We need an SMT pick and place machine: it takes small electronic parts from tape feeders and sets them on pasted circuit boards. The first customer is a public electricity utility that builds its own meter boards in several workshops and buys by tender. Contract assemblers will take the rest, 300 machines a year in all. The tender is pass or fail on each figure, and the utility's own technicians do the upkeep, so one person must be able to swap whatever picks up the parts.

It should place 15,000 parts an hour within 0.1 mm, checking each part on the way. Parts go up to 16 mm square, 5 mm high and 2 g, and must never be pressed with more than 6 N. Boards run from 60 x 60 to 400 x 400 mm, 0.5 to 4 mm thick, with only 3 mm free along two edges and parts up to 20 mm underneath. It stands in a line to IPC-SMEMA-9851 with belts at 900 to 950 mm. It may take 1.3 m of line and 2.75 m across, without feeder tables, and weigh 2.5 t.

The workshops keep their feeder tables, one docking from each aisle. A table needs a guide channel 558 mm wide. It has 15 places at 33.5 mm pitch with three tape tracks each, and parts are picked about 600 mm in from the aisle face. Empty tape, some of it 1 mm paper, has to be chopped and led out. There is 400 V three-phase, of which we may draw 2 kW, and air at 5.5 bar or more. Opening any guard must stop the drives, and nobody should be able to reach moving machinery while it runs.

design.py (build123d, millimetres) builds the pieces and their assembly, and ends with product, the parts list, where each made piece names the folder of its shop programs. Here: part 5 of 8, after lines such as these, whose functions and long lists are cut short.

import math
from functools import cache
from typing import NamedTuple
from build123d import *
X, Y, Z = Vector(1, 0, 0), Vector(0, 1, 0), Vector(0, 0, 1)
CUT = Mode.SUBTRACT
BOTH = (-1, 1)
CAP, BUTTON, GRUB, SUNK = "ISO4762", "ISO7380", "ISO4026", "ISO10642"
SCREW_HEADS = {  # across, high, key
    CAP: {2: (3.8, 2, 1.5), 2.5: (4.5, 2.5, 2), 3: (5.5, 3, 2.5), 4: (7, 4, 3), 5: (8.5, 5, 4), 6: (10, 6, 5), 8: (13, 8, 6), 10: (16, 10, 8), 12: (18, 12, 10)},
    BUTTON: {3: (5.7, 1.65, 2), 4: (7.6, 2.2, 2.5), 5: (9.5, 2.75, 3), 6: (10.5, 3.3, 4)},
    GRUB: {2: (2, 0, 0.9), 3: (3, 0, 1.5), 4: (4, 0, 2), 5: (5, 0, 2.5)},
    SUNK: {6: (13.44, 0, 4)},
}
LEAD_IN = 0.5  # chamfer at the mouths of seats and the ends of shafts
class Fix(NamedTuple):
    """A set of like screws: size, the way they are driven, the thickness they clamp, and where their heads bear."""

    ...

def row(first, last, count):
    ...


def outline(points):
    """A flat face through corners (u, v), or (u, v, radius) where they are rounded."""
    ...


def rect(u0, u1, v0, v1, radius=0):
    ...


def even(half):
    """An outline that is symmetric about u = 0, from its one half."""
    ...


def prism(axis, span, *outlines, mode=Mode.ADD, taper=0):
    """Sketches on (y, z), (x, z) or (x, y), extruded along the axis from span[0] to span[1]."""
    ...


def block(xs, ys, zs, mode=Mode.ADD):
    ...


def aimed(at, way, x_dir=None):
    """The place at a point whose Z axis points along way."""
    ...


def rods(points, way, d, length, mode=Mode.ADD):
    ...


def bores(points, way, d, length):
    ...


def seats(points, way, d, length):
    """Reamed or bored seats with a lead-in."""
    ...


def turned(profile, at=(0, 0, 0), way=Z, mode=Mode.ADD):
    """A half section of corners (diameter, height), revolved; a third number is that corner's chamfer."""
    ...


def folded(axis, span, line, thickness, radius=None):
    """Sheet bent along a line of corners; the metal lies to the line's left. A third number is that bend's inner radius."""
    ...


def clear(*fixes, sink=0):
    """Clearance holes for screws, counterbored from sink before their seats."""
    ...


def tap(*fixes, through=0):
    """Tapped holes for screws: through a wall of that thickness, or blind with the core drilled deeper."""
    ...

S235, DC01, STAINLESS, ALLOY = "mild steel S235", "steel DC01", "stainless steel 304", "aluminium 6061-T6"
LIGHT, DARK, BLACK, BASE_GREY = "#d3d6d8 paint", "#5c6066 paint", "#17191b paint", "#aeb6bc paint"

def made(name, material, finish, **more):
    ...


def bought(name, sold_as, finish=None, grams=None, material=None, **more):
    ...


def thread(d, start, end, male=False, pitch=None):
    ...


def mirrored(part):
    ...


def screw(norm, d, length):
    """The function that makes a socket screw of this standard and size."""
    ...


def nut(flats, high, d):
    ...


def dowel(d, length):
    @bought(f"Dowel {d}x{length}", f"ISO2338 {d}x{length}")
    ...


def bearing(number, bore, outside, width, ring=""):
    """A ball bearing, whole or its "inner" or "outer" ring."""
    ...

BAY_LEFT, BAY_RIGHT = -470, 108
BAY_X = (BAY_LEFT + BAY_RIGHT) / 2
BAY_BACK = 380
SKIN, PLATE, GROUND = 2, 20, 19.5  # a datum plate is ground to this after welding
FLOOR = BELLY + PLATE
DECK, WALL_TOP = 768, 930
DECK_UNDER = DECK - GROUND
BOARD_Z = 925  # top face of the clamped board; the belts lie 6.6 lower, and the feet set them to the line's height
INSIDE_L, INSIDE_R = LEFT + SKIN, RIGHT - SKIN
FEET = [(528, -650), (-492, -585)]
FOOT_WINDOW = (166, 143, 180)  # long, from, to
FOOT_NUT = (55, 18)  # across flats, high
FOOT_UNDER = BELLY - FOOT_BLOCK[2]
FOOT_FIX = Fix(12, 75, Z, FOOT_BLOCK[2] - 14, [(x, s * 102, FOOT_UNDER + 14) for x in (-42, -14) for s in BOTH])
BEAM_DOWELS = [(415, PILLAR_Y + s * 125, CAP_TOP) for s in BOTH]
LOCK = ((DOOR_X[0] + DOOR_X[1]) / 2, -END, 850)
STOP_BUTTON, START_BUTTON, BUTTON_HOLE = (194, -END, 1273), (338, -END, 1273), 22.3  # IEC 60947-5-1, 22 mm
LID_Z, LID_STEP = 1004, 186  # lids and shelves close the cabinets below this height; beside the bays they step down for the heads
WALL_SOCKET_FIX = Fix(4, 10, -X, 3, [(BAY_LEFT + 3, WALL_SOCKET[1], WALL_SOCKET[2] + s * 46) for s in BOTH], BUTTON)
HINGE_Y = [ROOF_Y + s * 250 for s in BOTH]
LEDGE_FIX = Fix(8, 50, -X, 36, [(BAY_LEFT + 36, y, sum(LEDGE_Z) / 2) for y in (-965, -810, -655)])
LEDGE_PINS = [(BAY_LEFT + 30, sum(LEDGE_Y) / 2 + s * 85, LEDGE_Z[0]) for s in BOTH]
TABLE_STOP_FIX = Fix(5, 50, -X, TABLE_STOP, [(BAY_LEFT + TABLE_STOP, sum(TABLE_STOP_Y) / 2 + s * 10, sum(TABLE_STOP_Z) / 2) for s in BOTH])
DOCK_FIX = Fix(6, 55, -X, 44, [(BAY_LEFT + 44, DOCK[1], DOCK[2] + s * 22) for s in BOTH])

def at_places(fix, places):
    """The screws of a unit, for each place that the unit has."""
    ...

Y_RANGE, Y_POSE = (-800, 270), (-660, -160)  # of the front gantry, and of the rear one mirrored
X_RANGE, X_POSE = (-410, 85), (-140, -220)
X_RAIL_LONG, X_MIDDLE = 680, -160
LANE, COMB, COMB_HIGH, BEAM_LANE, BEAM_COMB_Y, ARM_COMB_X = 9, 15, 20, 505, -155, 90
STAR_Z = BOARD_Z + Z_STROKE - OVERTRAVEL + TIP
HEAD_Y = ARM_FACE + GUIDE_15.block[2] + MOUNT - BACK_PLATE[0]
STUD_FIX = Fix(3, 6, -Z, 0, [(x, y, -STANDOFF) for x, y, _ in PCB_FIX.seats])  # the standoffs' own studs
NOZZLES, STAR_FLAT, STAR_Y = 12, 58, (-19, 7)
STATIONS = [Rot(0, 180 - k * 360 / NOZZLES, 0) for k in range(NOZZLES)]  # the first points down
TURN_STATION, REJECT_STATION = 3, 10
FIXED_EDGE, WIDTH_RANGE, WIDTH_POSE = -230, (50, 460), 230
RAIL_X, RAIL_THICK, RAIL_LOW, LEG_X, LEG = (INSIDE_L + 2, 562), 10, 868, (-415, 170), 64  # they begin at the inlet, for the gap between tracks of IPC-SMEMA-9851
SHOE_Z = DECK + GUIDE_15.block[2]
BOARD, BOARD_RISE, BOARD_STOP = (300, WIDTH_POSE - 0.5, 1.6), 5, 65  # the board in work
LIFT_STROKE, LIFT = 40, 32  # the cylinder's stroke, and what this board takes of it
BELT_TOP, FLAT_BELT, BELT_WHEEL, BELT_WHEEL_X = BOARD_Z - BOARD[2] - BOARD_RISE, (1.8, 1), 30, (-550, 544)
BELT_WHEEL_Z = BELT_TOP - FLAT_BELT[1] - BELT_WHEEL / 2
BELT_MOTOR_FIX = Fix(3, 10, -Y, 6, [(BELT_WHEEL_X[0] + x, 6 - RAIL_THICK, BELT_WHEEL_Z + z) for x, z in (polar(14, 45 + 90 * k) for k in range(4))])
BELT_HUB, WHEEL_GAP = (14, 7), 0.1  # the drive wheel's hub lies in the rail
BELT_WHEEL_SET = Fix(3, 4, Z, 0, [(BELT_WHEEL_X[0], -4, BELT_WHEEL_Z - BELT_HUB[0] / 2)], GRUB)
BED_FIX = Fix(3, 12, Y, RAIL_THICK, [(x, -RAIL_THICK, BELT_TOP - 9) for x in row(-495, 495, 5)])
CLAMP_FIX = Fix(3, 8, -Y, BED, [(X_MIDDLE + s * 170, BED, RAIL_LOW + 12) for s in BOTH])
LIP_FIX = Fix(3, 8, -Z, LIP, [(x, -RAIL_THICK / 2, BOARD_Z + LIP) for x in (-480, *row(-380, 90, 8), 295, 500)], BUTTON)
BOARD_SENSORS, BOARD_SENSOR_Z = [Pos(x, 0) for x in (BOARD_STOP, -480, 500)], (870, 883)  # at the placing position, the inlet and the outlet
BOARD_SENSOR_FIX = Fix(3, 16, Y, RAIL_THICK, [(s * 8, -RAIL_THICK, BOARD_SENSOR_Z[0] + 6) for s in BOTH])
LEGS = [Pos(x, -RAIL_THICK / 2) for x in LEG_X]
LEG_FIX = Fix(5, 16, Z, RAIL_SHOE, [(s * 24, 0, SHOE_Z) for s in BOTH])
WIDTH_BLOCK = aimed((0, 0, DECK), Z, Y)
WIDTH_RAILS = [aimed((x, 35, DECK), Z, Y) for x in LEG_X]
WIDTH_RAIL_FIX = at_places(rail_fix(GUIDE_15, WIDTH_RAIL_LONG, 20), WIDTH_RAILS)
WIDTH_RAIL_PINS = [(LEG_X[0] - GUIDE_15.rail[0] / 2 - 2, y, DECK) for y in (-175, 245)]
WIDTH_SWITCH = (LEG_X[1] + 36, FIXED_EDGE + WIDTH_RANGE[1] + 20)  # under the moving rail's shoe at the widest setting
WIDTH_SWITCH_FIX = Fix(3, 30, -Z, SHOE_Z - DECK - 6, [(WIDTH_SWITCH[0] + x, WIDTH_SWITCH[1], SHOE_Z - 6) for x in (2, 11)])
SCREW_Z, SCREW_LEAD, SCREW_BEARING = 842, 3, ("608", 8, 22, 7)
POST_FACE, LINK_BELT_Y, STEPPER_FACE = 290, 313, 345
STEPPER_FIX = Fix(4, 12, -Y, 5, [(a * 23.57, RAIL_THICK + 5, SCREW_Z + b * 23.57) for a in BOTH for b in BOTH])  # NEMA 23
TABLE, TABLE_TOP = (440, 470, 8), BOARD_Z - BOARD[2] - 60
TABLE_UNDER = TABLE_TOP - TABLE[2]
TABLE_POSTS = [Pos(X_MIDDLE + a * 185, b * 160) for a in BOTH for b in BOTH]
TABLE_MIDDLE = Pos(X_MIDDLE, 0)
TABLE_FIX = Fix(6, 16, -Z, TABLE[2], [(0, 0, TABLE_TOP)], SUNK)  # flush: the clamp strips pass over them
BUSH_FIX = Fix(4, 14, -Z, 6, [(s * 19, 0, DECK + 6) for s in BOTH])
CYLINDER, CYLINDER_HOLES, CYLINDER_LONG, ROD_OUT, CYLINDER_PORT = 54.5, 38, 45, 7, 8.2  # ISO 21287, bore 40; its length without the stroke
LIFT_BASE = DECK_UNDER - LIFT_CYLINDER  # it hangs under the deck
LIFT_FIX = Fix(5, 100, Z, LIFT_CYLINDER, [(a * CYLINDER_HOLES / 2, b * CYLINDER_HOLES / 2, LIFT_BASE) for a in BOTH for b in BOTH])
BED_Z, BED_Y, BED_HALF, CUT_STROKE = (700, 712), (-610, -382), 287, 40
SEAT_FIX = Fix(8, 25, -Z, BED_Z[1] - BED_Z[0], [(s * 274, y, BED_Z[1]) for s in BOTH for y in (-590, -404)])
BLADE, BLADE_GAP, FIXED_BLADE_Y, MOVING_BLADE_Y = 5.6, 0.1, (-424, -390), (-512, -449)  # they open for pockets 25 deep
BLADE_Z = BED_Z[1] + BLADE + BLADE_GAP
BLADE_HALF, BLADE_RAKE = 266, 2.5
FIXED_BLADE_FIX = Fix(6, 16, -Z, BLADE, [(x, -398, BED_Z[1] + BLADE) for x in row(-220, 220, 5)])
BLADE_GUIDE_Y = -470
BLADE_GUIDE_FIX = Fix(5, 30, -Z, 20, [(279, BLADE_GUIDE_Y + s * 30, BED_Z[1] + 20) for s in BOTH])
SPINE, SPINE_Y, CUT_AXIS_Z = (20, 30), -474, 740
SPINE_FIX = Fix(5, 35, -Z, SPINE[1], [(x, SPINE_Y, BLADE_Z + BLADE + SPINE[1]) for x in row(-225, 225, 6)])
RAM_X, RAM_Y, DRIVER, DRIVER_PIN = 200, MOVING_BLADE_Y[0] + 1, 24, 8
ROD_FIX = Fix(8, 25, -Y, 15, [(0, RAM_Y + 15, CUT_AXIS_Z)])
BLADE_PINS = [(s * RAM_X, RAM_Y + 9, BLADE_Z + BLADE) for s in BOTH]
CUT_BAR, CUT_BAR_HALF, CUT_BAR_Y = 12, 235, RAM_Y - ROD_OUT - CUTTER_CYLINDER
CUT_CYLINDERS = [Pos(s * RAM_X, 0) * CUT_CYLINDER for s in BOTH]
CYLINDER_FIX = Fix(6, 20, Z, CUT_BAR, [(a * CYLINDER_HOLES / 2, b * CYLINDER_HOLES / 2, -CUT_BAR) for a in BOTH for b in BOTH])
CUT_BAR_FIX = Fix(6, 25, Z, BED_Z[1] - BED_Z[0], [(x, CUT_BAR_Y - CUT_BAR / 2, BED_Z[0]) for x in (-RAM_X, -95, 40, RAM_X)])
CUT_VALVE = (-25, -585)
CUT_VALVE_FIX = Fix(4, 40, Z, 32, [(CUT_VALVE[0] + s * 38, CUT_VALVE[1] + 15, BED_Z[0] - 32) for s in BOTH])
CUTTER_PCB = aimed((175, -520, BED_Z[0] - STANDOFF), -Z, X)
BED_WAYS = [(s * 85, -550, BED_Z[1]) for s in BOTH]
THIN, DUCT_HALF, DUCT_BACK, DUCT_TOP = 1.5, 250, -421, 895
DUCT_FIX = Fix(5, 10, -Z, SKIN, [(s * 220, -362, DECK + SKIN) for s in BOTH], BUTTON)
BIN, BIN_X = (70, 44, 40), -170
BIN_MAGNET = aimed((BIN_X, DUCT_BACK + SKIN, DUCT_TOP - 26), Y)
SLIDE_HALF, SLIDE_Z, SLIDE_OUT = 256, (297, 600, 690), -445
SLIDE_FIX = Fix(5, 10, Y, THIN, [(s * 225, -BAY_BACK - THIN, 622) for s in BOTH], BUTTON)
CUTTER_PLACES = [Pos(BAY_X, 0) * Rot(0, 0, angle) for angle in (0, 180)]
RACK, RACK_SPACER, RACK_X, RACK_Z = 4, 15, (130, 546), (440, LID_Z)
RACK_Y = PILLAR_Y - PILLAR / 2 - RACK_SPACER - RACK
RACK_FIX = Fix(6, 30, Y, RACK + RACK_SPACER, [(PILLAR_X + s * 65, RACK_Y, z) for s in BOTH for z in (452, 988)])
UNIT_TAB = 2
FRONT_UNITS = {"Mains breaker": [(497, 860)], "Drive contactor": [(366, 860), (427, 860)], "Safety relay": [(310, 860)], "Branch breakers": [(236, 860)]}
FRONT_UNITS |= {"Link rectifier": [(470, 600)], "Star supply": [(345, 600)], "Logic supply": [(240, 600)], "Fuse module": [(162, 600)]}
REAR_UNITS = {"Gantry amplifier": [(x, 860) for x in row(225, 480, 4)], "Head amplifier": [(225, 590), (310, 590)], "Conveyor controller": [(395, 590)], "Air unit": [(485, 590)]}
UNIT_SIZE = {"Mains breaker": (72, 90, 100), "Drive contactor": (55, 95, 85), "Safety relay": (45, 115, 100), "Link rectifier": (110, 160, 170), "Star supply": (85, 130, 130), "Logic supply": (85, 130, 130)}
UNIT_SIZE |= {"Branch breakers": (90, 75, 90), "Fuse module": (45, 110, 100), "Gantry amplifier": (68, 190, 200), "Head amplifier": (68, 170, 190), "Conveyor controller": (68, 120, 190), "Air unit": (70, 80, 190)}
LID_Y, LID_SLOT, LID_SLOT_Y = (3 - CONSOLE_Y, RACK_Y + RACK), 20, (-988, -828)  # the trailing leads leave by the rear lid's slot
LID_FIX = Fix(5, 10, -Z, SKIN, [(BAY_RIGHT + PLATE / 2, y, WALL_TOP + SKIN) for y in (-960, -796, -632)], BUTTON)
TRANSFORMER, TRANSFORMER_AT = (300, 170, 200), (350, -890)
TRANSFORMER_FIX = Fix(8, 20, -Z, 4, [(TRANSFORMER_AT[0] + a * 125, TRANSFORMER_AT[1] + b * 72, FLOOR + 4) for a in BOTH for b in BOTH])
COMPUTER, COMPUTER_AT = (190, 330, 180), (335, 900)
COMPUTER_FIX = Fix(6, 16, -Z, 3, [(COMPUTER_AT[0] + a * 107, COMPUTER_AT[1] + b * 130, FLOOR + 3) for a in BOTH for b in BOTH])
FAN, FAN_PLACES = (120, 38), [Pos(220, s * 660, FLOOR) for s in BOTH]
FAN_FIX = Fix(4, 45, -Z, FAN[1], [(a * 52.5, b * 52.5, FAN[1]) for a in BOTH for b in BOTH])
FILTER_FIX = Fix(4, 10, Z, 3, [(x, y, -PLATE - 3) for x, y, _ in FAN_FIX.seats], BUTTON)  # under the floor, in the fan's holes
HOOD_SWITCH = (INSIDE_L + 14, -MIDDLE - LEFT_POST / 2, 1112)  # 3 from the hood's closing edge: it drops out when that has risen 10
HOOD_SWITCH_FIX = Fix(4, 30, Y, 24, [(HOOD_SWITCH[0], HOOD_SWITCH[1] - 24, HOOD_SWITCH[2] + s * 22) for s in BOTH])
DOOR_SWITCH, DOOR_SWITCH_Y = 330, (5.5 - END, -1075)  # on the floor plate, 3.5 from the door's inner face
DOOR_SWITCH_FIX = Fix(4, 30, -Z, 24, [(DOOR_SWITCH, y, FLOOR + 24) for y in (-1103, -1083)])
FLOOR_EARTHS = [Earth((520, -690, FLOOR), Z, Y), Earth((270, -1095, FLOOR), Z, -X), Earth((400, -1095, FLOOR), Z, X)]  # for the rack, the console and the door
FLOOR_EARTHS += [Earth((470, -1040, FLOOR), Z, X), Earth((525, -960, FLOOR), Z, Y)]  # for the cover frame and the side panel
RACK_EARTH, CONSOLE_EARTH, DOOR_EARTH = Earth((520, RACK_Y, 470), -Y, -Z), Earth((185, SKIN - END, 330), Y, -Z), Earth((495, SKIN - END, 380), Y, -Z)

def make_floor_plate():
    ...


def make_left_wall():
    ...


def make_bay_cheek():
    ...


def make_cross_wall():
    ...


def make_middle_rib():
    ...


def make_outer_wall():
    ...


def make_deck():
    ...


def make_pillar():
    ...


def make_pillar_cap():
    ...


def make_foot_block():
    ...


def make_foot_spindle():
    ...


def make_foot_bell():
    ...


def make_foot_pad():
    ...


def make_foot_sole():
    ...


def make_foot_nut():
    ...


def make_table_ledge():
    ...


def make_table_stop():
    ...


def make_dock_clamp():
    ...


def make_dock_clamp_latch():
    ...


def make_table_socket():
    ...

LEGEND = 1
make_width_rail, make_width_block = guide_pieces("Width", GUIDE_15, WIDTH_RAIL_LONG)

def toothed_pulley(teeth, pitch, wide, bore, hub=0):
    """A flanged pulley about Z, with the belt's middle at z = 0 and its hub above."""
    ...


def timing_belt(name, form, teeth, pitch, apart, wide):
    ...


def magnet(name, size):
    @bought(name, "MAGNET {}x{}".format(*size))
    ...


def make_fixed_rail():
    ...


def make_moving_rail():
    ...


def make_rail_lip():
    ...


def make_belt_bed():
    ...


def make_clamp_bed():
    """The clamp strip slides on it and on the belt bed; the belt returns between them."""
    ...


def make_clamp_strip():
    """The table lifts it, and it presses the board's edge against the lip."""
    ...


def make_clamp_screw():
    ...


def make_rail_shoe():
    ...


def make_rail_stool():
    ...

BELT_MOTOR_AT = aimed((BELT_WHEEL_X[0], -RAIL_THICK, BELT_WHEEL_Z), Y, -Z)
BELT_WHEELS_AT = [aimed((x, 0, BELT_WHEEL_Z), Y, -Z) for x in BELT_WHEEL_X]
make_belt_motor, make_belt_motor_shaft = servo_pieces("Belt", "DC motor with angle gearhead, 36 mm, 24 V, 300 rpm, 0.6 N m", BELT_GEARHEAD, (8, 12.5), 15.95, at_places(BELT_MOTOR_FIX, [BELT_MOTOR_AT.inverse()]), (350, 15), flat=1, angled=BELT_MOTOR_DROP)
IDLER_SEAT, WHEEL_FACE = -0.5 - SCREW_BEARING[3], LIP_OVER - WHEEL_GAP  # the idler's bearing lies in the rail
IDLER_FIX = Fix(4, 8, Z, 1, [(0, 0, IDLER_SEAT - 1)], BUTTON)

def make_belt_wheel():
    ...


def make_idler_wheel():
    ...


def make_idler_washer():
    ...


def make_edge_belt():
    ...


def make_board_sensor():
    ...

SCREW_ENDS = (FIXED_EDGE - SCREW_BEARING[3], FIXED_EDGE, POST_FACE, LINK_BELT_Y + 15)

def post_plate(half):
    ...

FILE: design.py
@made("Screw post", ALLOY, "aluminium")
def make_screw_post():
    with BuildPart() as part:
        post_plate(22)
        seats([(0, 0, SCREW_Z)], Y, SCREW_BEARING[2] - 0.01, SCREW_BEARING[3])
        bores([(0, 0, SCREW_Z)], Y, 18, RAIL_THICK)
    return part.part


@made("Stepper post", ALLOY, "aluminium")
def make_stepper_post():
    with BuildPart() as part:
        post_plate(30)
        seats([(0, RAIL_THICK, SCREW_Z)], -Y, 38.15, RAIL_THICK)  # NEMA 23
        tap(STEPPER_FIX, through=RAIL_THICK)
    return part.part


STEPPER = "two-phase stepper, frame 56, shaft 8 with flat, 3 A, 1.2 N m"


@bought("Width motor", STEPPER, "black paint", 675, "steel")
def make_width_motor():
    face = RAIL_THICK
    with BuildPart() as part:
        prism("y", (face, face + STEPPER_FIX.grip), rect(-28.2, 28.2, SCREW_Z - 28.2, SCREW_Z + 28.2, 4))
        prism("y", (face, face + 56), [(x, SCREW_Z + z) for x, z in even([(12, -28.2), (28.2, -12), (28.2, 12), (12, 28.2)])])
        rods([(0, face, SCREW_Z)], -Y, 38.1, 1.6)
        bores([(0, face - 1.6, SCREW_Z)], Y, 8.06, 46.6)
        clear(STEPPER_FIX)
    return part.part


@bought("Width motor shaft", STEPPER, "steel", 24, "steel")
def make_width_motor_shaft():
    with BuildPart() as part:
        rods([(0, RAIL_THICK + 44.9, SCREW_Z)], -Y, 8, 44.9 + STEPPER_FACE - SCREW_ENDS[3] - 1)
        block((-4, 4), (-20, 5), (SCREW_Z + 3.5, SCREW_Z + 4), CUT)
    return part.part


@bought("Width switch", "inductive proximity switch, range 6 mm, 24 V", "black plastic", 20, "PBT")
def make_width_switch():
    x, y = WIDTH_SWITCH
    with BuildPart() as part:
        prism("y", (y - 6, y + 6), [(x - 16, DECK), (x + 16, DECK), (x + 16, SHOE_Z - 6), (x - 3, SHOE_Z - 6), (x - 3, SHOE_Z - 2), (x - 16, SHOE_Z - 2)])
        clear(WIDTH_SWITCH_FIX)
    return part.part


LINK_TEETH, LINK_PITCH, LINK_WIDE = 20, 5, 10


LINK_SETS = [Fix(4, 6, -X, 0, [(9.5, 0, z)], GRUB) for z in (11, 19)]  # on the screw, and on the motor's shaft
LINK_PULLEYS = [aimed((x, LINK_BELT_Y, SCREW_Z), Y, Z) for x in LEG_X]

@bought("Link pulley", "toothed pulley T5, 20 teeth, 10 mm belt, bore 8, long hub with two set screws", "aluminium", 38, "aluminium 6061", threads=[thread(4, (11, 0, z), (4, 0, z)) for z in (11, 19)])
def make_link_pulley():
    with BuildPart() as part:
        toothed_pulley(LINK_TEETH, LINK_PITCH, LINK_WIDE, 8.02, hub=20)
        bores([(0, 0, fix.seats[0][2]) for fix in LINK_SETS], X, 4, 12)
    return part.part


make_link_belt = timing_belt("Link belt", "T5", LINK_TEETH, LINK_PITCH, LEG_X[1] - LEG_X[0], LINK_WIDE)


# ---------------------------------------------------------------- lift table
def cylinder_pieces(name, stroke, grams, tapped_ends):
    """A compact cylinder of bore 40 standing on its rear face, and its rod, drawn in."""
    sold_as, long = f"compact air cylinder 40 x {stroke}, inside thread M8, with fittings and switches", CYLINDER_LONG + stroke
    corners = [(a * CYLINDER_HOLES / 2, b * CYLINDER_HOLES / 2, 0) for a in BOTH for b in BOTH]

    @bought(f"{name} cylinder", sold_as, "aluminium", grams[0], "aluminium", threads=[thread(6, p, Vector(p) + Z * 12) for p in corners if tapped_ends])
    def make_cylinder():
        half = CYLINDER / 2
        with BuildPart() as part:
            prism("z", (0, long), rect(-half, half, -half, half, 5.5))
            prism("z", (16, long - 16), rect(half - 4, half, -3, 3), rect(-half, 4 - half, -3, 3), mode=CUT)  # grooves for the switches
            rods([(0, -half, z) for z in (CYLINDER_PORT, long - CYLINDER_PORT)], -Y, 12, 12)
            bores(corners, Z, 5.1, long)
            if tapped_ends:
                bores(corners, Z, 6, 12)
            bores([(0, 0, long)], -Z, 12.1, long - 16.9)
        return part.part

    @bought(f"{name} rod", sold_as, "stainless steel", grams[1], "stainless steel", threads=[thread(8, (0, 0, long + ROD_OUT), (0, 0, long + ROD_OUT - 14))])
    def make_rod():
        top = long + ROD_OUT
        with BuildPart() as part:
            turned([(0, 16.9), (12, 16.9), (12, top, LEAD_IN), (8, top), (8, top - 14), (0, top - 14)])
        return part.part

    return make_cylinder, make_rod


make_lift_cylinder, make_lift_rod = cylinder_pieces("Lift", LIFT_STROKE, (445, 55), False)
make_cutter_cylinder, make_cutter_rod = cylinder_pieces("Cutter", CUT_STROKE, (445, 55), True)
ROD_TOP = DECK_UNDER + ROD_OUT + LIFT


@made("Lift stem", "free-cutting steel 11SMnPb30", "steel", threads=[thread(8, (0, 0, ROD_TOP - 3), (0, 0, ROD_TOP - 12), True)])
def make_lift_stem():
    with BuildPart() as part:
        turned([(0, ROD_TOP - 12), (8, ROD_TOP - 12, 0.8), (8, ROD_TOP - 3), (6.2, ROD_TOP - 3), (6.2, ROD_TOP), (20, ROD_TOP, LEAD_IN), (20, TABLE_UNDER, LEAD_IN), (0, TABLE_UNDER)])
        tap(TABLE_FIX)
    return part.part


@made("Table post", "hardened shaft steel", "ground steel")
def make_table_post():
    with BuildPart() as part:
        turned([(0, TABLE_UNDER - 150), (16, TABLE_UNDER - 150, 1), (16, TABLE_UNDER, LEAD_IN), (0, TABLE_UNDER)])
        tap(TABLE_FIX)
    return part.part


@bought("Table bush", "linear ball bush 16 x 28 x 70, long, flanged", "steel", 190, "bearing steel")
def make_table_bush():
    top = DECK + BUSH_FIX.grip
    with BuildPart() as part:
        turned([(16.03, top - 70, LEAD_IN), (28, top - 70, LEAD_IN), (28, DECK), (48, DECK), (48, top), (16.03, top, LEAD_IN)])
        clear(BUSH_FIX)
    return part.part


@made("Lift table", S235, "nickel")
def make_lift_table():
    with BuildPart() as part:
        prism("z", (TABLE_UNDER, TABLE_TOP), rect(X_MIDDLE - TABLE[0] / 2, X_MIDDLE + TABLE[0] / 2, -TABLE[1] / 2, TABLE[1] / 2, 10))
        screws, head = at_places(TABLE_FIX, [*TABLE_POSTS, TABLE_MIDDLE]), SCREW_HEADS[SUNK][TABLE_FIX.d][0]
        clear(screws)
        for seat in screws.seats:
            turned([(0, 0), (head, 0), (0, head / 2)], seat, -Z, CUT)
    return part.part


PIN_MAGNET = (15, 3)


@made("Support pin", "stainless steel 303", "steel")
def make_support_pin():
    (across_, deep), high = PIN_MAGNET, BOARD_Z - BOARD[2] - TABLE_TOP
    with BuildPart() as part:
        turned([(0, deep), (across_ + 0.25, deep), (across_ + 0.25, 0), (20, 0, LEAD_IN), (20, 10, 2), (6, 10), (6, high, LEAD_IN), (0, high)])
    return part.part


make_pin_magnet, make_bin_magnet = magnet("Pin magnet", PIN_MAGNET), magnet("Bin magnet", PIN_MAGNET)


@bought("Board in work", "pasted circuit board 300 x 229.5 x 1.6", "green", 205, "FR4", prop=True)
def make_board_in_work():
    with BuildPart() as part:
        block((BOARD_STOP - BOARD[0], BOARD_STOP), [FIXED_EDGE + (WIDTH_POSE + s * BOARD[1]) / 2 for s in BOTH], (BOARD_Z - BOARD[2], BOARD_Z))
    return part.part


# ================================================================ tape cutters
@made("Cutter seat", S235, BASE_GREY)
def make_cutter_seat():
    with BuildPart() as part:
        block((BAY_LEFT, BAY_LEFT + 30), (BED_Y[0] + 5, BED_Y[1] - 7), (BED_Z[0] - PLATE, BED_Z[0]))
        tap(at_places(SEAT_FIX, CUTTER_PLACES[:1]), through=PLATE)
    return part.part


def opposite(fix):
    return fix._replace(seats=[(-x, y, z) for x, y, z in fix.seats])


@made("Cutter bed", S235, "zinc steel")
def make_cutter_bed():
    thick = BED_Z[1] - BED_Z[0]
    with BuildPart() as part:
        prism("z", BED_Z, even([(BED_HALF, BED_Y[1], 3), (BED_HALF, BED_Y[0], 3), (CUT_BAR_HALF + 3, BED_Y[0], 3), (CUT_BAR_HALF + 3, CUT_BAR_Y - CUT_BAR - 8, 3)]))
        prism("z", BED_Z, rect(-245, 245, FIXED_BLADE_Y[0] - 33, FIXED_BLADE_Y[0] + 3, 6), mode=CUT)  # the chips fall through here
        bores(BED_WAYS, -Z, 30, thick)
        clear(SEAT_FIX, CUT_BAR_FIX)
        tap(FIXED_BLADE_FIX, BLADE_GUIDE_FIX, opposite(BLADE_GUIDE_FIX), CUT_VALVE_FIX, at_places(STUD_FIX, [CUTTER_PCB]), through=thick)
    return part.part


FIXED_BEVEL, MOVING_BEVEL = 60, 35  # angles of the cutting edges


@made("Fixed blade", "tool steel O1", "ground steel")
def make_fixed_blade():
    (edge, back), top = FIXED_BLADE_Y, BED_Z[1] + BLADE
    with BuildPart() as part:
        prism("x", (-250, 250), [(edge, top), (edge + BLADE / math.tan(math.radians(FIXED_BEVEL)), BED_Z[1]), (back, BED_Z[1]), (back, top)])
        clear(FIXED_BLADE_FIX)
    return part.part


@made("Moving blade", "tool steel O1", "ground steel")
def make_moving_blade():
    (back, edge), (pivot, (x, y, top)), play = MOVING_BLADE_Y, BLADE_PINS, DRIVER_PIN / 2 + 0.2
    bevel = Plane.YZ * outline([(0, BLADE_Z), (20, BLADE_Z), (20, top), (-BLADE / math.tan(math.radians(MOVING_BEVEL)), top)])
    with BuildPart() as part:
        block((-BLADE_HALF, BLADE_HALF), MOVING_BLADE_Y, (BLADE_Z, top))
        for rake in (0, BLADE_RAKE):
            extrude(Pos(0, edge) * Rot(0, 0, -rake) * bevel, amount=BED_HALF, both=True, mode=CUT)
        bores([pivot], -Z, DRIVER_PIN + 0.2, BLADE)
        prism("z", (BLADE_Z, top), rect(x - play - 1, x + play + 3, y - play, y + play, play), mode=CUT)  # the second pin slides as the blade skews
        tap(SPINE_FIX, through=BLADE)
    return part.part


@made("Blade guide", "phosphor bronze", "bronze")
def make_blade_guide():
    ys = (BLADE_GUIDE_Y - 42, BLADE_GUIDE_Y + 42)
    with BuildPart() as part:
        block((256, 286), ys, (BED_Z[1], BED_Z[1] + BLADE_GUIDE_FIX.grip))
        block((256, 273), ys, (BLADE_Z - 0.03, BLADE_Z + BLADE + 0.07), CUT)
        clear(BLADE_GUIDE_FIX)
    return part.part


@made("Blade spine", ALLOY, "aluminium")
def make_blade_spine():
    """It keeps the blade from bowing away from the fixed one."""
    with BuildPart() as part:
        block((-245, 245), (SPINE_Y - SPINE[0] / 2, SPINE_Y + SPINE[0] / 2), (BLADE_Z + BLADE, BLADE_Z + BLADE + SPINE[1]))
        clear(SPINE_FIX)
    return part.part


@made("Blade driver", ALLOY, "aluminium")
def make_blade_driver():
    _, y, sole = BLADE_PINS[0]
    with BuildPart() as part:
        block((-10, 10), (RAM_Y, RAM_Y + DRIVER), (sole + 0.3, sole + 30.3))
        bores([(0, y, sole)], Z, DRIVER_PIN - 0.02, 30.3)
        clear(ROD_FIX, sink=DRIVER)
    return part.part


@made("Cylinder bar", ALLOY, "aluminium")
def make_cylinder_bar():
    with BuildPart() as part:
        block((-CUT_BAR_HALF, CUT_BAR_HALF), (CUT_BAR_Y - CUT_BAR, CUT_BAR_Y), (BED_Z[1], DECK + 4))
        clear(at_places(CYLINDER_FIX, CUT_CYLINDERS))
        tap(CUT_BAR_FIX)
    return part.part


@bought("Cutter valve", "valve block with two 5/2 solenoid valves and a sequence valve, 24 V 1 W, push-in 6", "#c8d0d8 plastic", 260, "aluminium")
def make_cutter_valve():
    (x, y), top = CUT_VALVE, BED_Z[0]
    with BuildPart() as part:
        block((x - 45, x + 45), (y - 25, y + 25), (top - CUT_VALVE_FIX.grip, top))
        prism("y", (y - 28, y - 25), *[rect(x + s * 3, x + s * 40, top - 27, top - 8, 2) for s in BOTH])  # solenoids
        rods([(x + u, y - 5, top - CUT_VALVE_FIX.grip) for u in row(-30, 30, 5)], -Z, 11, 10)
        clear(CUT_VALVE_FIX)
    return part.part


DUCT_LINE = [(-520, DUCT_TOP), (-520, DUCT_TOP - 18), (MOVING_BLADE_Y[1] - 2, DECK + 22), (MOVING_BLADE_Y[1] - 2, DECK - 4)]
DUCT_BLUE = "#66788a paint"


@made("Duct back", DC01, DUCT_BLUE)
def make_duct_back():
    with BuildPart() as part:
        folded("x", (-DUCT_HALF, DUCT_HALF), [(DUCT_BACK, DUCT_TOP), (DUCT_BACK, DECK), (-350, DECK)], SKIN)
        clear(DUCT_FIX)
    return part.part


@made("Duct front", DC01, DUCT_BLUE)
def make_duct_front():
    with BuildPart() as part:
        folded("x", (-DUCT_HALF, DUCT_HALF), DUCT_LINE, SKIN)
    return part.part


@made("Duct end", DC01, DUCT_BLUE)
def make_duct_end():
    with BuildPart() as part:
        prism("x", (0, SKIN), [*[(y - 3, z) for y, z in DUCT_LINE], (DUCT_BACK + 5, DUCT_LINE[-1][1]), (DUCT_BACK + 5, DUCT_TOP)])
    return part.part


@made("Reject bin", "PA12", "black plastic")
def make_reject_bin():
    """It hangs on the duct's edge, held by a magnet, and lifts out by its tab."""
    (wide, deep, high), back, top, gap = BIN, DUCT_BACK + SKIN, DUCT_TOP, DUCT_BACK - 0.3
    with BuildPart() as part:
        prism("z", (top - high, top), rect(BIN_X - wide / 2, BIN_X + wide / 2, back, back + deep, 3))
        prism("z", (top - 2.5, top), rect(BIN_X - 12, BIN_X + 12, back + deep - 8, back + deep + 14, 4))
        prism("z", (top - high + 2, top), rect(BIN_X - wide / 2 + 2, BIN_X + wide / 2 - 2, back + 5, back + deep - 2, 2), mode=CUT)
        prism("x", (BIN_X - 25, BIN_X + 25), [(back + 5, top), (back + 5, top + 2.5, 1), (gap - 2.5, top + 2.5, 2), (gap - 2.5, top - 10), (gap - 1, top - 10), (gap, top - 8), (gap, top)])
        bores([BIN_MAGNET.position], Y, PIN_MAGNET[0] + 0.25, PIN_MAGNET[1])
    return part.part


@made("Waste slide", STAINLESS, "stainless steel")
def make_waste_slide():
    low, knee, top = SLIDE_Z
    with BuildPart() as part:
        folded("x", (-SLIDE_HALF, SLIDE_HALF), [(SLIDE_OUT, low), (-BAY_BACK, knee), (-BAY_BACK, top)], THIN)
        clear(SLIDE_FIX)
    return part.part


@made("Slide cheek", STAINLESS, "stainless steel")
def make_slide_cheek():
    low, knee, top = SLIDE_Z
    with BuildPart() as part:
        prism("x", (0, THIN), [(-BAY_BACK, top - 15), (-535, top - 15, 5), (-545, 545, 10), (-492, low, 10), (SLIDE_OUT + 3, low), (-BAY_BACK, knee - 12)])
    return part.part


# ================================================================ electrics and air
def unit_fix(name):
    return Fix(4, 6, Y, UNIT_TAB, [(0, -UNIT_TAB, s * (UNIT_SIZE[name][2] / 2 + 8)) for s in BOTH])


def unit_places(name):
    return [Pos(x, RACK_Y, z) for x, z in (FRONT_UNITS | REAR_UNITS)[name]]


def rack_plate(units):
    (left, right), (low, high), step = RACK_X, RACK_Z, LID_STEP + 4
    prism("y", (RACK_Y, RACK_Y + RACK), [(left, low, 5), (right, low, 5), (right, high, 5), (step, high, 5), (step, WALL_TOP - 2, 5), (left, WALL_TOP - 2, 5)])
    clear(RACK_FIX)
    bores([RACK_EARTH.at], Y, 5, RACK)  # for the press-in stud
    tap(*[at_places(unit_fix(name), unit_places(name)) for name in units], through=RACK)


@made("Supply rack", "galvanised steel DX51D", "zinc steel")
def make_supply_rack():
    with BuildPart() as part:
        rack_plate(FRONT_UNITS)
    return part.part


@made("Servo rack", "galvanised steel DX51D", "zinc steel")
def make_servo_rack():
    with BuildPart() as part:
        rack_plate(REAR_UNITS)
    return part.part


def cabinet_lid():
    """Its vents lie in the upright step, so that nothing falls through them."""
    folded("y", LID_Y, [(BAY_RIGHT, WALL_TOP), (LID_STEP, WALL_TOP), (LID_STEP, LID_Z), (INSIDE_R - 2, LID_Z)], SKIN)
    prism("x", (LID_STEP - SKIN, LID_STEP), *[rect(y - 2.5, y + 2.5, WALL_TOP + 14, LID_Z - 12, 2) for y in row(LID_Y[0] + 21, LID_Y[1] - 21, 25)], mode=CUT)
    clear(LID_FIX)


def lid_slot(margin=0):
    half = LID_SLOT / 2 + margin
    return rect(BEAM_LANE - half, BEAM_LANE + half, LID_SLOT_Y[0] - margin, LID_SLOT_Y[1] + margin, 6 + margin)


@made("Front lid", "galvanised steel DX51D", "zinc steel")
def make_front_lid():
    with BuildPart() as part:
        cabinet_lid()
    return part.part


@made("Rear lid", "galvanised steel DX51D", "zinc steel")
def make_rear_lid():
    with BuildPart() as part:
        cabinet_lid()
        prism("z", (LID_Z, LID_Z + SKIN), lid_slot(), mode=CUT)
    return mirrored(part.part)


@bought("Lid grommet", f"slit oblong grommet for a slot 160 x {LID_SLOT} in {SKIN} mm sheet", "black rubber", 12, "rubber")
def make_lid_grommet():
    with BuildPart() as part:
        for span, margin in (((-2, 0), 1), ((0, SKIN), 0), ((SKIN, SKIN + 2), 2.5)):
            prism("z", [LID_Z + z for z in span], lid_slot(margin))
        prism("z", (LID_Z - 2, LID_Z + SKIN + 2), lid_slot(-3), mode=CUT)
    return part.part


@bought("Rack spacer", "spacer sleeve 6.6 x 14 x 15, aluminium", "aluminium", 5, "aluminium")
def make_rack_spacer():
    with BuildPart() as part:
        turned([(6.6, 0), (14, 0), (14, RACK_SPACER), (6.6, RACK_SPACER)])
    return part.part


def rack_unit(name, sold_as, finish, grams, fins=False):
    """A unit that hangs on the rack plate by two tabs, with its terminals above and below."""
    wide, deep, high = UNIT_SIZE[name]

    @bought(name, sold_as, finish, grams, "steel")
    def make_unit():
        with BuildPart() as part:
            prism("z", (-high / 2, high / 2), rect(-wide / 2, wide / 2, -deep, 0, 2))
            prism("y", (-UNIT_TAB, 0), rect(-12, 12, -high / 2 - 16, high / 2 + 16, 4))
            prism("y", (-deep - 8, -deep), *[rect(-0.3 * wide, 0.3 * wide, s * 0.2 * high, s * 0.42 * high, 1) for s in BOTH])  # plugs and controls
            if fins:
                prism("z", (-high / 2, high / 2), *[rect(wide / 2 - 12, wide / 2, y, y + 5) for y in row(-0.6 * deep, -12, 9)], mode=CUT)
            clear(unit_fix(name))
        return part.part

    return make_unit


make_mains_breaker = rack_unit("Mains breaker", "transformer-protective circuit breaker 4 to 10 A, 3 poles, 400 V", "grey plastic", 600)
make_branch_breakers = rack_unit("Branch breakers", "circuit breakers on a rail, 210 V: 3 poles 10 A, 2 poles 4 A", "grey plastic", 620)
make_fuse_module = rack_unit("Fuse module", "electronic circuit breaker, 24 V, 12 channels of 1 to 10 A", "grey plastic", 250)
make_drive_contactor = rack_unit("Drive contactor", "contactor, 4 poles, 400 V 25 A, coil 24 V, with mirror contacts", "grey plastic", 560)
make_safety_relay = rack_unit("Safety relay", "two-channel safety relay, 24 V, 3 NO at once and 3 NO delayed, for stop buttons and guard switches", "yellow plastic", 300)
make_link_rectifier = rack_unit("Link rectifier", "DC link module, 3 x 210 V in, 300 V 12 A out, with ballast resistor", "aluminium", 4200, fins=True)
make_star_supply = rack_unit("Star supply", "power supply 48 V 20 A, 40 A peak", "aluminium", 1900, fins=True)
make_logic_supply = rack_unit("Logic supply", "power supply 24 V 20 A", "aluminium", 1300, fins=True)
make_gantry_amplifier = rack_unit("Gantry amplifier", "servo amplifier 300 V, 6 A rated, 18 A peak, with safe torque off", "#3d4046 paint", 2100, fins=True)
make_head_amplifier = rack_unit("Head amplifier", "three-axis servo amplifier, 48 V 25 A peak and 2 x 24 V 6 A peak, with safe torque off", "#3d4046 paint", 1500, fins=True)
make_conveyor_controller = rack_unit("Conveyor controller", "conveyor controller, two DC outputs 24 V 4 A, stepper 3 A, SMEMA", "grey plastic", 700)
make_air_unit = rack_unit("Air unit", "filter regulator G1/2, 5.2 bar, with 24 V dump valve and lift valve", "#2f5f9e plastic", 1400)


@bought("Transformer", "three-phase transformer 3 kVA, 208 to 415 V in, 210 V out", "#4a4038 paint", 42000, "laminated iron and copper")
def make_transformer():
    (x, y), (wide, deep, high) = TRANSFORMER_AT, TRANSFORMER
    with BuildPart() as part:
        block((x - wide / 2, x + wide / 2), (y - deep / 2, y + deep / 2), (FLOOR, FLOOR + TRANSFORMER_FIX.grip))
        block((x - wide / 2 + 15, x + wide / 2 - 15), (y - 35, y + 35), (FLOOR, FLOOR + high))
        prism("z", (FLOOR + 45, FLOOR + high - 45), *[rect(x + u - 46, x + u + 46, y - 58, y + 58, 20) for u in (-100, 0, 100)])
        clear(TRANSFORMER_FIX)
    return part.part


@bought("Computer", "industrial computer with axis and vision cards, 24 V 150 W", "#b8b4a8 paint", 9500, "steel")
def make_computer():
    (x, y), (wide, deep, high) = COMPUTER_AT, COMPUTER
    with BuildPart() as part:
        block((x - wide / 2 - 24, x + wide / 2 + 24), (y - deep / 2, y + deep / 2), (FLOOR, FLOOR + COMPUTER_FIX.grip))
        prism("y", (y - deep / 2, y + deep / 2), rect(x - wide / 2, x + wide / 2, FLOOR, FLOOR + high, 1))
        prism("y", (y + deep / 2 - 3, y + deep / 2), *[rect(x + u - 8, x + u + 8, FLOOR + 20, FLOOR + high - 20) for u in row(-70, 70, 7)], mode=CUT)  # card fronts
        clear(COMPUTER_FIX)
    return part.part


@bought("Fan", "fan 120 x 38, 24 V 7 W, with finger guards", "black plastic", 330, "PBT")
def make_fan():
    size, high = FAN
    with BuildPart() as part:
        prism("z", (0, high), rect(-size / 2, size / 2, -size / 2, size / 2, 6))
        for radius in row(25, 52, 4):
            turned([(2 * radius - 7, 0), (2 * radius + 7, 0), (2 * radius + 7, high), (2 * radius - 7, high)], mode=CUT)
        prism("z", (0, high), rect(-2, 2, -57, 57), rect(-57, 57, -2, 2))
        clear(FAN_FIX)
    return part.part


@bought("Fan filter", "dust filter for a 120 mm fan, mesh in a frame", "black plastic", 35, "ABS")
def make_fan_filter():
    half, span = FAN[0] / 2, (-PLATE - FILTER_FIX.grip, -PLATE)
    with BuildPart() as part:
        prism("z", span, rect(-half, half, -half, half, 6))
        prism("z", span, *[rect(x - 3.5, x + 3.5, 13 - half, half - 13) for x in row(15 - half, half - 15, 11)], mode=CUT)
        clear(FILTER_FIX)
    return part.part


GLAND = "cable gland M25 with long thread and lock nut"


@bought("Gland", GLAND, "grey plastic", 30, "pa6", threads=[thread(25, (0, 0, 0), (0, 0, -PLATE - 8), True, 1.5)])
def make_gland():
    with BuildPart() as part:
        turned([(15, -PLATE - 8), (25, -PLATE - 8, 1), (25, 0), (33, 0), (33, 8), (29, 8), (29, 28, 4), (15, 28)])
    return part.part


@bought("Gland nut", GLAND, "grey plastic", 5, "pa6", threads=[thread(25, (0, 0, 0), (0, 0, 6), pitch=1.5)])
def make_gland_nut():
    with BuildPart() as part:
        nut(32, 6, 25)
    return part.part


@bought("Cheek grommet", f"rubber grommet for a 50 mm hole in {PLATE} mm plate", "black rubber", 18, "rubber")
def make_cheek_grommet():
    with BuildPart() as part:
        turned([(44, -2, 1), (58, -2), (58, 0), (50, 0), (50, PLATE), (54, PLATE), (50, PLATE + 3), (44, PLATE + 3, 1)])
    return part.part


EARTH_RING, EARTH_LEAD = (1, 2), (21.8, 0, 3.8)  # the ring lies on a washer or a stud's flange; where the lead leaves its sleeve


@bought("Earth stud", "weld stud M5 x 10, ISO 13918 PT, steel 4.8, copper plated", "copper", 1.6, "steel", threads=[thread(5, (0, 0, 2), (0, 0, 10), True)])
def make_earth_stud():
    with BuildPart() as part:
        turned([(0, 0), (6.5, 0), (6.5, EARTH_RING[0]), (5, EARTH_RING[0]), (5, 10, LEAD_IN), (0, 10)])
    return part.part


@bought("Rack stud", "STUD M5x16")
def make_rack_stud():
    with BuildPart() as part:
        turned([(0, 0), (5, 0), (5, 16, 0.6), (0, 16)])
    return part.part


@bought("Earth washer", "serrated contact washer M5, 5.3 x 10 x 1", "zinc steel", 0.4, "spring steel")
def make_earth_washer():
    with BuildPart() as part:
        turned([(5.3, 0), (10, 0), (10, EARTH_RING[0]), (5.3, EARTH_RING[0])])
    return part.part


RING_TERMINAL = "crimp ring terminal M5, yellow, 4-6 mm2"
RING_HOLE, RING_B, RING_T, RING_F, RING_H, RING_BARREL, RING_BARRELL, RING_SLEEVE = 5.3, 9.5, 1, 8.3, 13.5, 5.6, 6.2, 6.7


@bought("Earth terminal", RING_TERMINAL, "tin", 1.41, "copper, tinned")
def make_ring_terminal():
    with BuildPart() as terminal:
        with BuildSketch():
            Circle(RING_B / 2)
            with Locations((RING_F / 2 - 0.1, 0)):
                Rectangle(RING_F - 0.2, 0.85 * RING_BARREL)  # the neck, which runs into the barrel
            Circle(RING_HOLE / 2, mode=Mode.SUBTRACT)
        extrude(amount=RING_T)
        with BuildSketch(Plane.YZ.offset(RING_F - 0.8)):
            with Locations((0, RING_BARREL / 2)):
                Circle(RING_BARREL / 2)
                Circle(RING_BARREL / 2 - RING_T, mode=Mode.SUBTRACT)
        extrude(amount=RING_BARRELL)
    return terminal.part


@bought("Earth sleeve", RING_TERMINAL, "yellow plastic", 0.19, "pvc")
def make_ring_sleeve():
    with BuildPart() as sleeve:
        with BuildSketch(Plane.YZ.offset(RING_F)):
            with Locations((0, RING_BARREL / 2)):
                Circle(RING_SLEEVE / 2)
                Circle(RING_BARREL / 2 + 0.03, mode=Mode.SUBTRACT)
        extrude(amount=RING_H)
        fillet(sleeve.edges().filter_by(GeomType.CIRCLE).group_by(Axis.X)[-1].sort_by(SortBy.RADIUS)[-1], 0.2)
    return sleeve.part


GUARD_SWITCH = "inductive safety switch, range 8 mm, two outputs, 24 V"


@bought("Hood switch", GUARD_SWITCH, "yellow plastic", 45, "PBT")
def make_hood_switch():
    x, y, z = HOOD_SWITCH
    with BuildPart() as part:
        prism("y", (y - HOOD_SWITCH_FIX.grip, y), rect(x - 11, x + 11, z - 32, z + 32, 3))
        clear(HOOD_SWITCH_FIX)
    return part.part


@bought("Door switch", GUARD_SWITCH + ", sensing at its end", "yellow plastic", 45, "PBT")
def make_door_switch():
    with BuildPart() as part:
        prism("z", (FLOOR, FLOOR + DOOR_SWITCH_FIX.grip), rect(DOOR_SWITCH - 11, DOOR_SWITCH + 11, *DOOR_SWITCH_Y, 3))
        clear(DOOR_SWITCH_FIX)
    return part.part


# ================================================================ placing the copies
BODIES, JOINS, COUNT = {"frame": []}, [], {}
SINGLE = ("frame", "table", "board", "moving rail", "left screw", "right screw")  # bodies of which the machine has one; the others bear their site's number


class Site:
    """A sub-assembly: where its datum lies, whether it is the mirror image of the one drawn, and its steps of assembly."""

    def __init__(self, name, place=Location(), other_hand=False, body="frame", within=None):
        self.name, self.place, self.other_hand, self.body = name, place, other_hand, body
        self.steps = within.steps if within else []
        self.copies, self.last = {}, []

    def way(self, v):
        v = Vector(v)
        return Plane(self.place).from_local_coords(Vector(v.X, -v.Y if self.other_hand else v.Y, v.Z)) - self.place.position

    def at(self, *point):
        return self.place.position + self.way(point)

    def locate(self, spot, shape, flip):
        """In a mirrored site a piece is turned over its own plane of symmetry, square to flip; without flip it is the mirrored piece."""
        if not self.other_hand:
            return self.place * spot
        axis = {"x": X, "y": Y, "z": Z, None: Vector()}[flip]
        middle = axis * axis.dot(shape.bounding_box().center())
        plane = Plane(spot * Pos(middle))
        return aimed(self.at(*plane.origin), self.way(plane.z_dir) * (-1 if flip == "z" else 1), self.way(plane.x_dir) * (-1 if flip == "x" else 1)) * Pos(-middle)

    def __getitem__(self, name):
        return self.copies[name][0]

    def moves(self, come, travel):
        """The way in of a step: from one side, or along a list of straight moves from its place outward."""
        return {"path": [self.way(move) for move in come]} if isinstance(come, tuple) else {"from": self.way(come), "travel": travel}

    def aside(self, come, travel):
        """Its steps as a group that is built on the bench, and the step that brings it."""
        return [{"group": self.name, "steps": self.steps}, {"put": ["@" + self.name], **self.moves(come, travel)}]


def put(make, sites, spots=(Location(),), come=Z, body=None, flip="y", join=None, unit=False, fitted=False, travel=None, **step):
    """Copies of a piece at the spots of each site. come: the side they come from, or one side for each spot.
    body: what moves them, or one for each spot. join: (piece, kind). unit: they come with the piece before them.
    fitted: they are put on the piece before them on the bench."""
    shape, copies = make(), []
    for site in sites:
        names = []
        for k, spot in enumerate(spots):
            COUNT[make.name] = COUNT.get(make.name, 0) + 1
            names.append(f"{make.name}-{COUNT[make.name]}")
            mover = body[k] if isinstance(body, list) else body
            BODIES.setdefault(f"{mover} {site.name[-1]}" if mover and mover not in SINGLE else mover or site.body, []).append(names[-1])
            copies.append(site.locate(spot, shape, flip) * shape)
        site.copies[make.name] = site.copies.get(make.name, []) + names
        for other, kind in [join] if isinstance(join, tuple) else join or []:
            mates = site.copies.get(other, [other])[-len(names) :]
            JOINS.extend([name, mates[k % len(mates)], kind] for k, name in enumerate(names))
        batches = [([name], side) for name, side in zip(names, come)] if isinstance(come, list) else [(names, come)]
        if unit:
            for before, (batch, _) in zip(site.last, batches):
                before["put"] += batch
        elif fitted:
            for before, (batch, side) in zip(site.last, batches):
                group = f"{before['put'][0].removeprefix('@')} with {batch[0]}"
                site.steps.insert(site.steps.index(before), {"group": group, "steps": [dict(before), {"put": batch, **site.moves(side, travel)}]})
                before["put"] = ["@" + group]
        else:
            site.last = [{"put": batch, **(step or site.moves(side, travel or round(shape.bounding_box().diagonal) + 10))} for batch, side in batches]
            site.steps += site.last
    return copies


def fasten(fix, sites, body=None, on=(Location(),), singly=False, path=None, fitted=False):
    """The screws of a set, driven home, with threadlocker on all that moves; on: the places of the units that each have this set."""
    spots = [place * aimed(seat, -fix.way) for place in on for seat in fix.seats]
    come = path or Plane(spots[0]).z_dir
    return put(screw(fix.norm, fix.d, fix.length), sites, spots, [come] * len(spots) if singly else come, body, fitted=fitted, travel=fix.length + 20 if fitted else None)


def under_rings(studs):
    return [stud * Pos(0, 0, EARTH_RING[0]) for stud in studs]


def on_rings(studs):
    return [stud * Pos(0, 0, EARTH_RING[1]) for stud in studs]


def ends(name, within=None, body=None):
    """A site at the front of the machine and its mirror image at the rear."""
    return [Site(f"{name} {n}", other_hand=n == 2, body=f"{body} {n}" if body else "frame", within=within) for n in (1, 2)]


if __name__ == "__main__":
    BASE = [Site("base")]
    BASE_ENDS = ends("base", BASE[0])
    FOOT_SITES = [Site(f"foot {2 * k + n}", Pos(x, s * y), s < 0) for k, (x, y) in enumerate(FEET) for n, s in ((1, 1), (2, -1))]
    FITTINGS = [Site("fittings")]
    FITTING_ENDS = ends("fittings", FITTINGS[0])
    STANDS = [Site(site.name, site.place, site.other_hand, within=BASE[0]) for site in FOOT_SITES]
    BAY_WALLS = FITTING_ENDS + [Site(f"cheek {n}", Location((2 * BAY_X, 0, 0), (0, 0, 180)), n == 1, within=FITTINGS[0]) for n in (1, 2)]
    CAGE = [Site("cover frame")]
    CAGE_ENDS = ends("cover frame", CAGE[0])
    LEFT_POSTS, CONSOLES, POSTS, HOODS = ends("left upright"), ends("console"), ends("post"), ends("hood", body="hood")
    TUNNEL, WALL = [Site("tunnel")], [Site("right wall")]
    WALL_ENDS = ends("right wall", WALL[0])
    FRAME_SCREWS, SKIN_SCREWS, COVERS, LAST = ends("frame screws"), ends("skin screws"), [Site("covers")], ends("hinges")
    DESK = [Site("desk", within=CONSOLES[0])]
    COVER_ENDS = ends("covers", COVERS[0])
    GUIDE_WALLS = [Site(site.name, site.place, site.other_hand, within=COVERS[0]) for site in BAY_WALLS]
    STOP_AT, START_AT = aimed(Vector(STOP_BUTTON) - Y * LEGEND, -Y, Z), aimed(START_BUTTON, -Y, Z)
    LOCK_AT = aimed(LOCK, -Y, Z)

    HINGES = [Pos(0, y - HINGE_Y[0]) for y in HINGE_Y]
    SEATS = [Site(site.name, site.place, site.other_hand, within=BASE[0]) for site in BAY_WALLS]
    INSIDE = [Site("inside")]
    INSIDE_ENDS = ends("inside", INSIDE[0])
    BEAM, BEAM_FITTINGS = [Site("beam")], [Site("beam fittings")]
    BEAM_ENDS, BEAM_FITTING_ENDS = ends("beam", BEAM[0]), ends("beam fittings", BEAM_FITTINGS[0])
    BEAM_STOPS = ends("beam stops")
    GANTRIES = [Site(f"gantry {n}", Pos(0, s * y), n == 2, f"gantry {n}") for n, s, y in zip((1, 2), (1, -1), Y_POSE)]
    CARRIAGES, X_DRIVES, OUTRIGGERS, ARM_ENDS, ARM_STOPS = ([Site(f"{name} {n}", g.place, g.other_hand, g.body) for n, g in enumerate(GANTRIES, 1)] for name in ("carriage", "X drive", "outrigger", "arm end", "arm stops"))
    HEAD_PLACES = [Pos(g.at(x, HEAD_Y, STAR_Z)) * Rot(0, 0, 180 * g.other_hand) for g, x in zip(GANTRIES, X_POSE)]

    def heads(name, body="head"):
        return [Site(f"{name} {n}", place, body=f"{body} {n}") for n, place in enumerate(HEAD_PLACES, 1)]

    MOUNTS, HEADS, ROTORS, STARS, FRONTS, ROCKERS = heads("mount"), heads("head"), heads("rotor", "star"), heads("star", "star"), heads("front"), heads("rocker", "rocker")
    MOTOR_ENDS, STAR_SCREWS, HEAD_ENDS, HEAD_SCREWS = heads("motor end"), heads("star screws", "star"), heads("head end"), heads("head screws")
    VALVES = [{0: "place valve", REJECT_STATION: "reject valve"}.get(k, "star") for k in range(NOZZLES)]
    SEGMENTS = ["segment" if k == 0 else "star" for k in range(NOZZLES)]
    SLEEVES = [{0: "nozzle", TURN_STATION: "sleeve"}.get(k, "star") for k in range(NOZZLES)]
    OUTWARD, INWARD = ([Plane(station).z_dir * s for station in STATIONS] for s in (1, -1))
    RAILS = [Site("rail 1", Pos(0, FIXED_EDGE)), Site("rail 2", Pos(0, FIXED_EDGE + WIDTH_POSE), True, "moving rail")]
    RAIL_SEATS = [Site(site.name, site.place, site.other_hand, site.body) for site in RAILS]
    WIDTH, SCREWS = [Site("width drive")], ["left screw", "right screw"]
    CUTTERS = [Site(f"cutter {n}", place) for n, place in enumerate(CUTTER_PLACES, 1)]
    DUCTS, SLIDES, CUTTER_ENDS, CUTTER_SCREWS = ([Site(f"{name} {n}", place) for n, place in enumerate(CUTTER_PLACES, 1)] for name in ("duct", "slide", "cutter end", "cutter screws"))
    RAMS = [Site(f"{name} {n}", place * Pos(s * RAM_X, 0), body=f"{name} {n}") for n, place in enumerate(CUTTER_PLACES, 1) for name, s in (("first ram", -1), ("second ram", 1))]
    RACKS, FLOOR_STUDS = ends("rack"), [earth.place for earth in FLOOR_EARTHS]

    assembly = Compound(
        children=[
            # Base
            *put(make_floor_plate, BASE),  # Floor plate
            *put(make_left_wall, BASE, join=("Floor plate", "weld")),  # Left wall
            *put(make_outer_wall, BASE, join=("Floor plate", "weld")),  # Outer wall
            *put(make_cross_wall, BASE_ENDS, join=[("Floor plate-1", "weld"), ("Left wall-1", "weld"), ("Outer wall-1", "weld")]),  # Cross wall
            *put(make_bay_cheek, BASE_ENDS, flip="x", join=[("Floor plate-1", "weld"), ("Cross wall", "weld")]),  # Bay cheek
            *put(make_middle_rib, BASE, join=[("Floor plate-1", "weld"), ("Cross wall-1", "weld"), ("Cross wall-2", "weld")]),  # Middle rib
            *put(make_deck, BASE, join=[("Cross wall-1", "weld"), ("Cross wall-2", "weld"), ("Left wall", "weld")]),  # Deck
            *put(make_pillar, BASE_ENDS, flip="x", join=[("Floor plate-1", "weld"), ("Cross wall", "weld")]),  # Pillar
            *put(make_pillar_cap, BASE_ENDS, join=("Pillar", "weld")),  # Pillar cap
            *put(dowel(10, 30), BASE_ENDS, [Pos(x, y, z - 15) for x, y, z in BEAM_DOWELS], join=("Pillar cap", "press")),  # Dowel 10x30
            *put(dowel(4, 12), BASE, [Pos(x, y, z - 8) for x, y, z in WIDTH_RAIL_PINS], join=("Deck", "press")),  # Dowel 4x12
            # Feet
            *put(make_foot_sole, FOOT_SITES),  # Foot sole
            *put(make_foot_pad, FOOT_SITES, join=("Foot sole", "glue")),  # Foot pad
            *put(make_foot_bell, FOOT_SITES, join=("Foot pad", "glue")),  # Foot bell
            *put(make_foot_spindle, FOOT_SITES, join=("Foot bell", "press")),  # Foot spindle
            *put(make_foot_nut, FOOT_SITES, [Pos(0, 0, FOOT_UNDER - FOOT_NUT[1])]),  # Foot nut
            *put(make_foot_block, STANDS, come=-Z),  # Foot block
            *fasten(FOOT_FIX, STANDS),  # Cap screw M12x75
            *put(make_foot_nut, STANDS, [Pos(0, 0, FOOT_WINDOW[1])], X),  # Foot nut
            # Bay walls
            *put(make_table_ledge, BAY_WALLS, come=X),  # Table ledge
            *put(dowel(12, 40), BAY_WALLS, [Pos(x, y, z - 15) for x, y, z in LEDGE_PINS], -Z, join=("Table ledge", "press")),  # Dowel 12x40
            *fasten(LEDGE_FIX, BAY_WALLS),  # Cap screw M8x50
            *put(make_table_stop, BAY_WALLS, come=X),  # Table stop
            *fasten(TABLE_STOP_FIX, BAY_WALLS),  # Cap screw M5x50
            *put(make_dock_clamp, BAY_WALLS, come=-Y),  # Dock clamp
            *put(make_dock_clamp_latch, BAY_WALLS, unit=True),  # Dock clamp latch
            *fasten(DOCK_FIX, BAY_WALLS),  # Cap screw M6x55
            *put(make_table_socket, FITTING_ENDS, come=X),  # Table socket
            *fasten(WALL_SOCKET_FIX, FITTING_ENDS),  # Button screw M4x10
            *put(make_cutter_seat, SEATS[:2], come=X, join=("Left wall-1", "weld")),  # Cutter seat
            *put(make_cutter_seat, SEATS[2:3], come=X, join=("Bay cheek-1", "weld")),  # Cutter seat
            *put(make_cutter_seat, SEATS[3:], come=X, join=("Bay cheek-2", "weld")),  # Cutter seat
            # Lift table and conveyor
            *put(make_lift_cylinder, INSIDE, [TABLE_MIDDLE * Pos(0, 0, LIFT_BASE)], -Z, travel=620),  # Lift cylinder
            *put(make_lift_rod, INSIDE, [TABLE_MIDDLE * Pos(0, 0, LIFT_BASE + LIFT)], body="table", unit=True),  # Lift rod
            *fasten(LIFT_FIX, INSIDE, on=[TABLE_MIDDLE]),  # Cap screw M5x100
            *put(make_lift_stem, INSIDE, [TABLE_MIDDLE], body="table"),  # Lift stem
            *put(make_table_bush, INSIDE, TABLE_POSTS),  # Table bush
            *fasten(BUSH_FIX, INSIDE, on=TABLE_POSTS),  # Cap screw M4x14
            *put(make_table_post, INSIDE, TABLE_POSTS, body="table"),  # Table post
            *put(make_lift_table, INSIDE, body="table"),  # Lift table
            *fasten(TABLE_FIX, INSIDE, "table", [*TABLE_POSTS, TABLE_MIDDLE]),  # Countersunk screw M6x16
            *put(make_width_rail, INSIDE, WIDTH_RAILS),  # Width rail
            *fasten(WIDTH_RAIL_FIX, INSIDE),  # Cap screw M4x20
            *put(make_width_block, INSIDE, [Pos(x, FIXED_EDGE + WIDTH_POSE + RAIL_THICK / 2) * WIDTH_BLOCK for x in LEG_X], Y, "moving rail"),  # Width block
            *put(make_rail_stool, INSIDE, [Pos(0, FIXED_EDGE) * leg for leg in LEGS]),  # Rail stool
            *put(make_width_switch, INSIDE),  # Width switch
            *fasten(WIDTH_SWITCH_FIX, INSIDE),  # Cap screw M3x30
            *put(make_fixed_rail, RAILS[:1]),  # Fixed rail
            *put(make_moving_rail, RAILS[1:], flip=None),  # Moving rail
            *put(make_rail_shoe, RAILS, LEGS, -Z),  # Rail shoe
            *fasten(LEG_FIX, RAILS, on=LEGS),  # Cap screw M5x16
            *put(make_belt_bed, RAILS, come=Y),  # Belt bed
            *fasten(BED_FIX, RAILS),  # Cap screw M3x12
            *put(make_board_sensor, RAILS[:1], BOARD_SENSORS, Y),  # Board sensor
            *fasten(BOARD_SENSOR_FIX, RAILS[:1], on=BOARD_SENSORS),  # Cap screw M3x16
            *put(make_board_sensor, RAILS[1:], BOARD_SENSORS[:1], Y, flip="x"),  # Board sensor
            *fasten(BOARD_SENSOR_FIX, RAILS[1:], on=BOARD_SENSORS[:1]),  # Cap screw M3x16
            *put(make_belt_motor, RAILS, [BELT_MOTOR_AT], -Y),  # Belt motor
            *put(make_belt_motor_shaft, RAILS, [BELT_MOTOR_AT], body="belt wheel", unit=True),  # Belt motor shaft
            *fasten(BELT_MOTOR_FIX, RAILS),  # Cap screw M3x10
            *put(make_belt_wheel, RAILS, BELT_WHEELS_AT[:1], Y, "belt wheel"),  # Belt wheel
            *fasten(BELT_WHEEL_SET, RAILS, "belt wheel", path=(-Z * 60,)),  # Set screw M3x4
            *put(bearing(*SCREW_BEARING, "outer"), RAILS[:1], [BELT_WHEELS_AT[1] * Pos(0, 0, IDLER_SEAT)], Y, join=("Fixed rail", "press")),  # Bearing 608 outer
            *put(bearing(*SCREW_BEARING, "outer"), RAILS[1:], [BELT_WHEELS_AT[1] * Pos(0, 0, IDLER_SEAT)], Y, join=("Moving rail", "press")),  # Bearing 608 outer
            *put(bearing(*SCREW_BEARING, "inner"), RAILS, [BELT_WHEELS_AT[1] * Pos(0, 0, IDLER_SEAT)], body="belt idler", unit=True),  # Bearing 608 inner
            *put(make_idler_wheel, RAILS, BELT_WHEELS_AT[1:], Y, "belt idler", join=("Bearing 608 inner", "press")),  # Idler wheel
            *put(make_idler_washer, RAILS, BELT_WHEELS_AT[1:], -Y, "belt idler"),  # Idler washer
            *fasten(IDLER_FIX, RAILS, "belt idler", BELT_WHEELS_AT[1:]),  # Button screw M4x8
            *put(make_edge_belt, RAILS, [aimed((BELT_WHEEL_X[0], WHEEL_GAP + FLAT_BELT[0] / 2, BELT_WHEEL_Z), Y, X)], Y),  # Edge belt
            *put(make_clamp_bed, RAILS, come=Y),  # Clamp bed
            *put(make_clamp_strip, RAILS, come=Y, body="clamp"),  # Clamp strip
            *put(make_clamp_screw, RAILS, [aimed(p, Y) for p in CLAMP_FIX.seats], Y),  # Clamp screw
            *put(make_rail_lip, RAILS, flip="z"),  # Rail lip
            *fasten(LIP_FIX, RAILS),  # Button screw M3x8
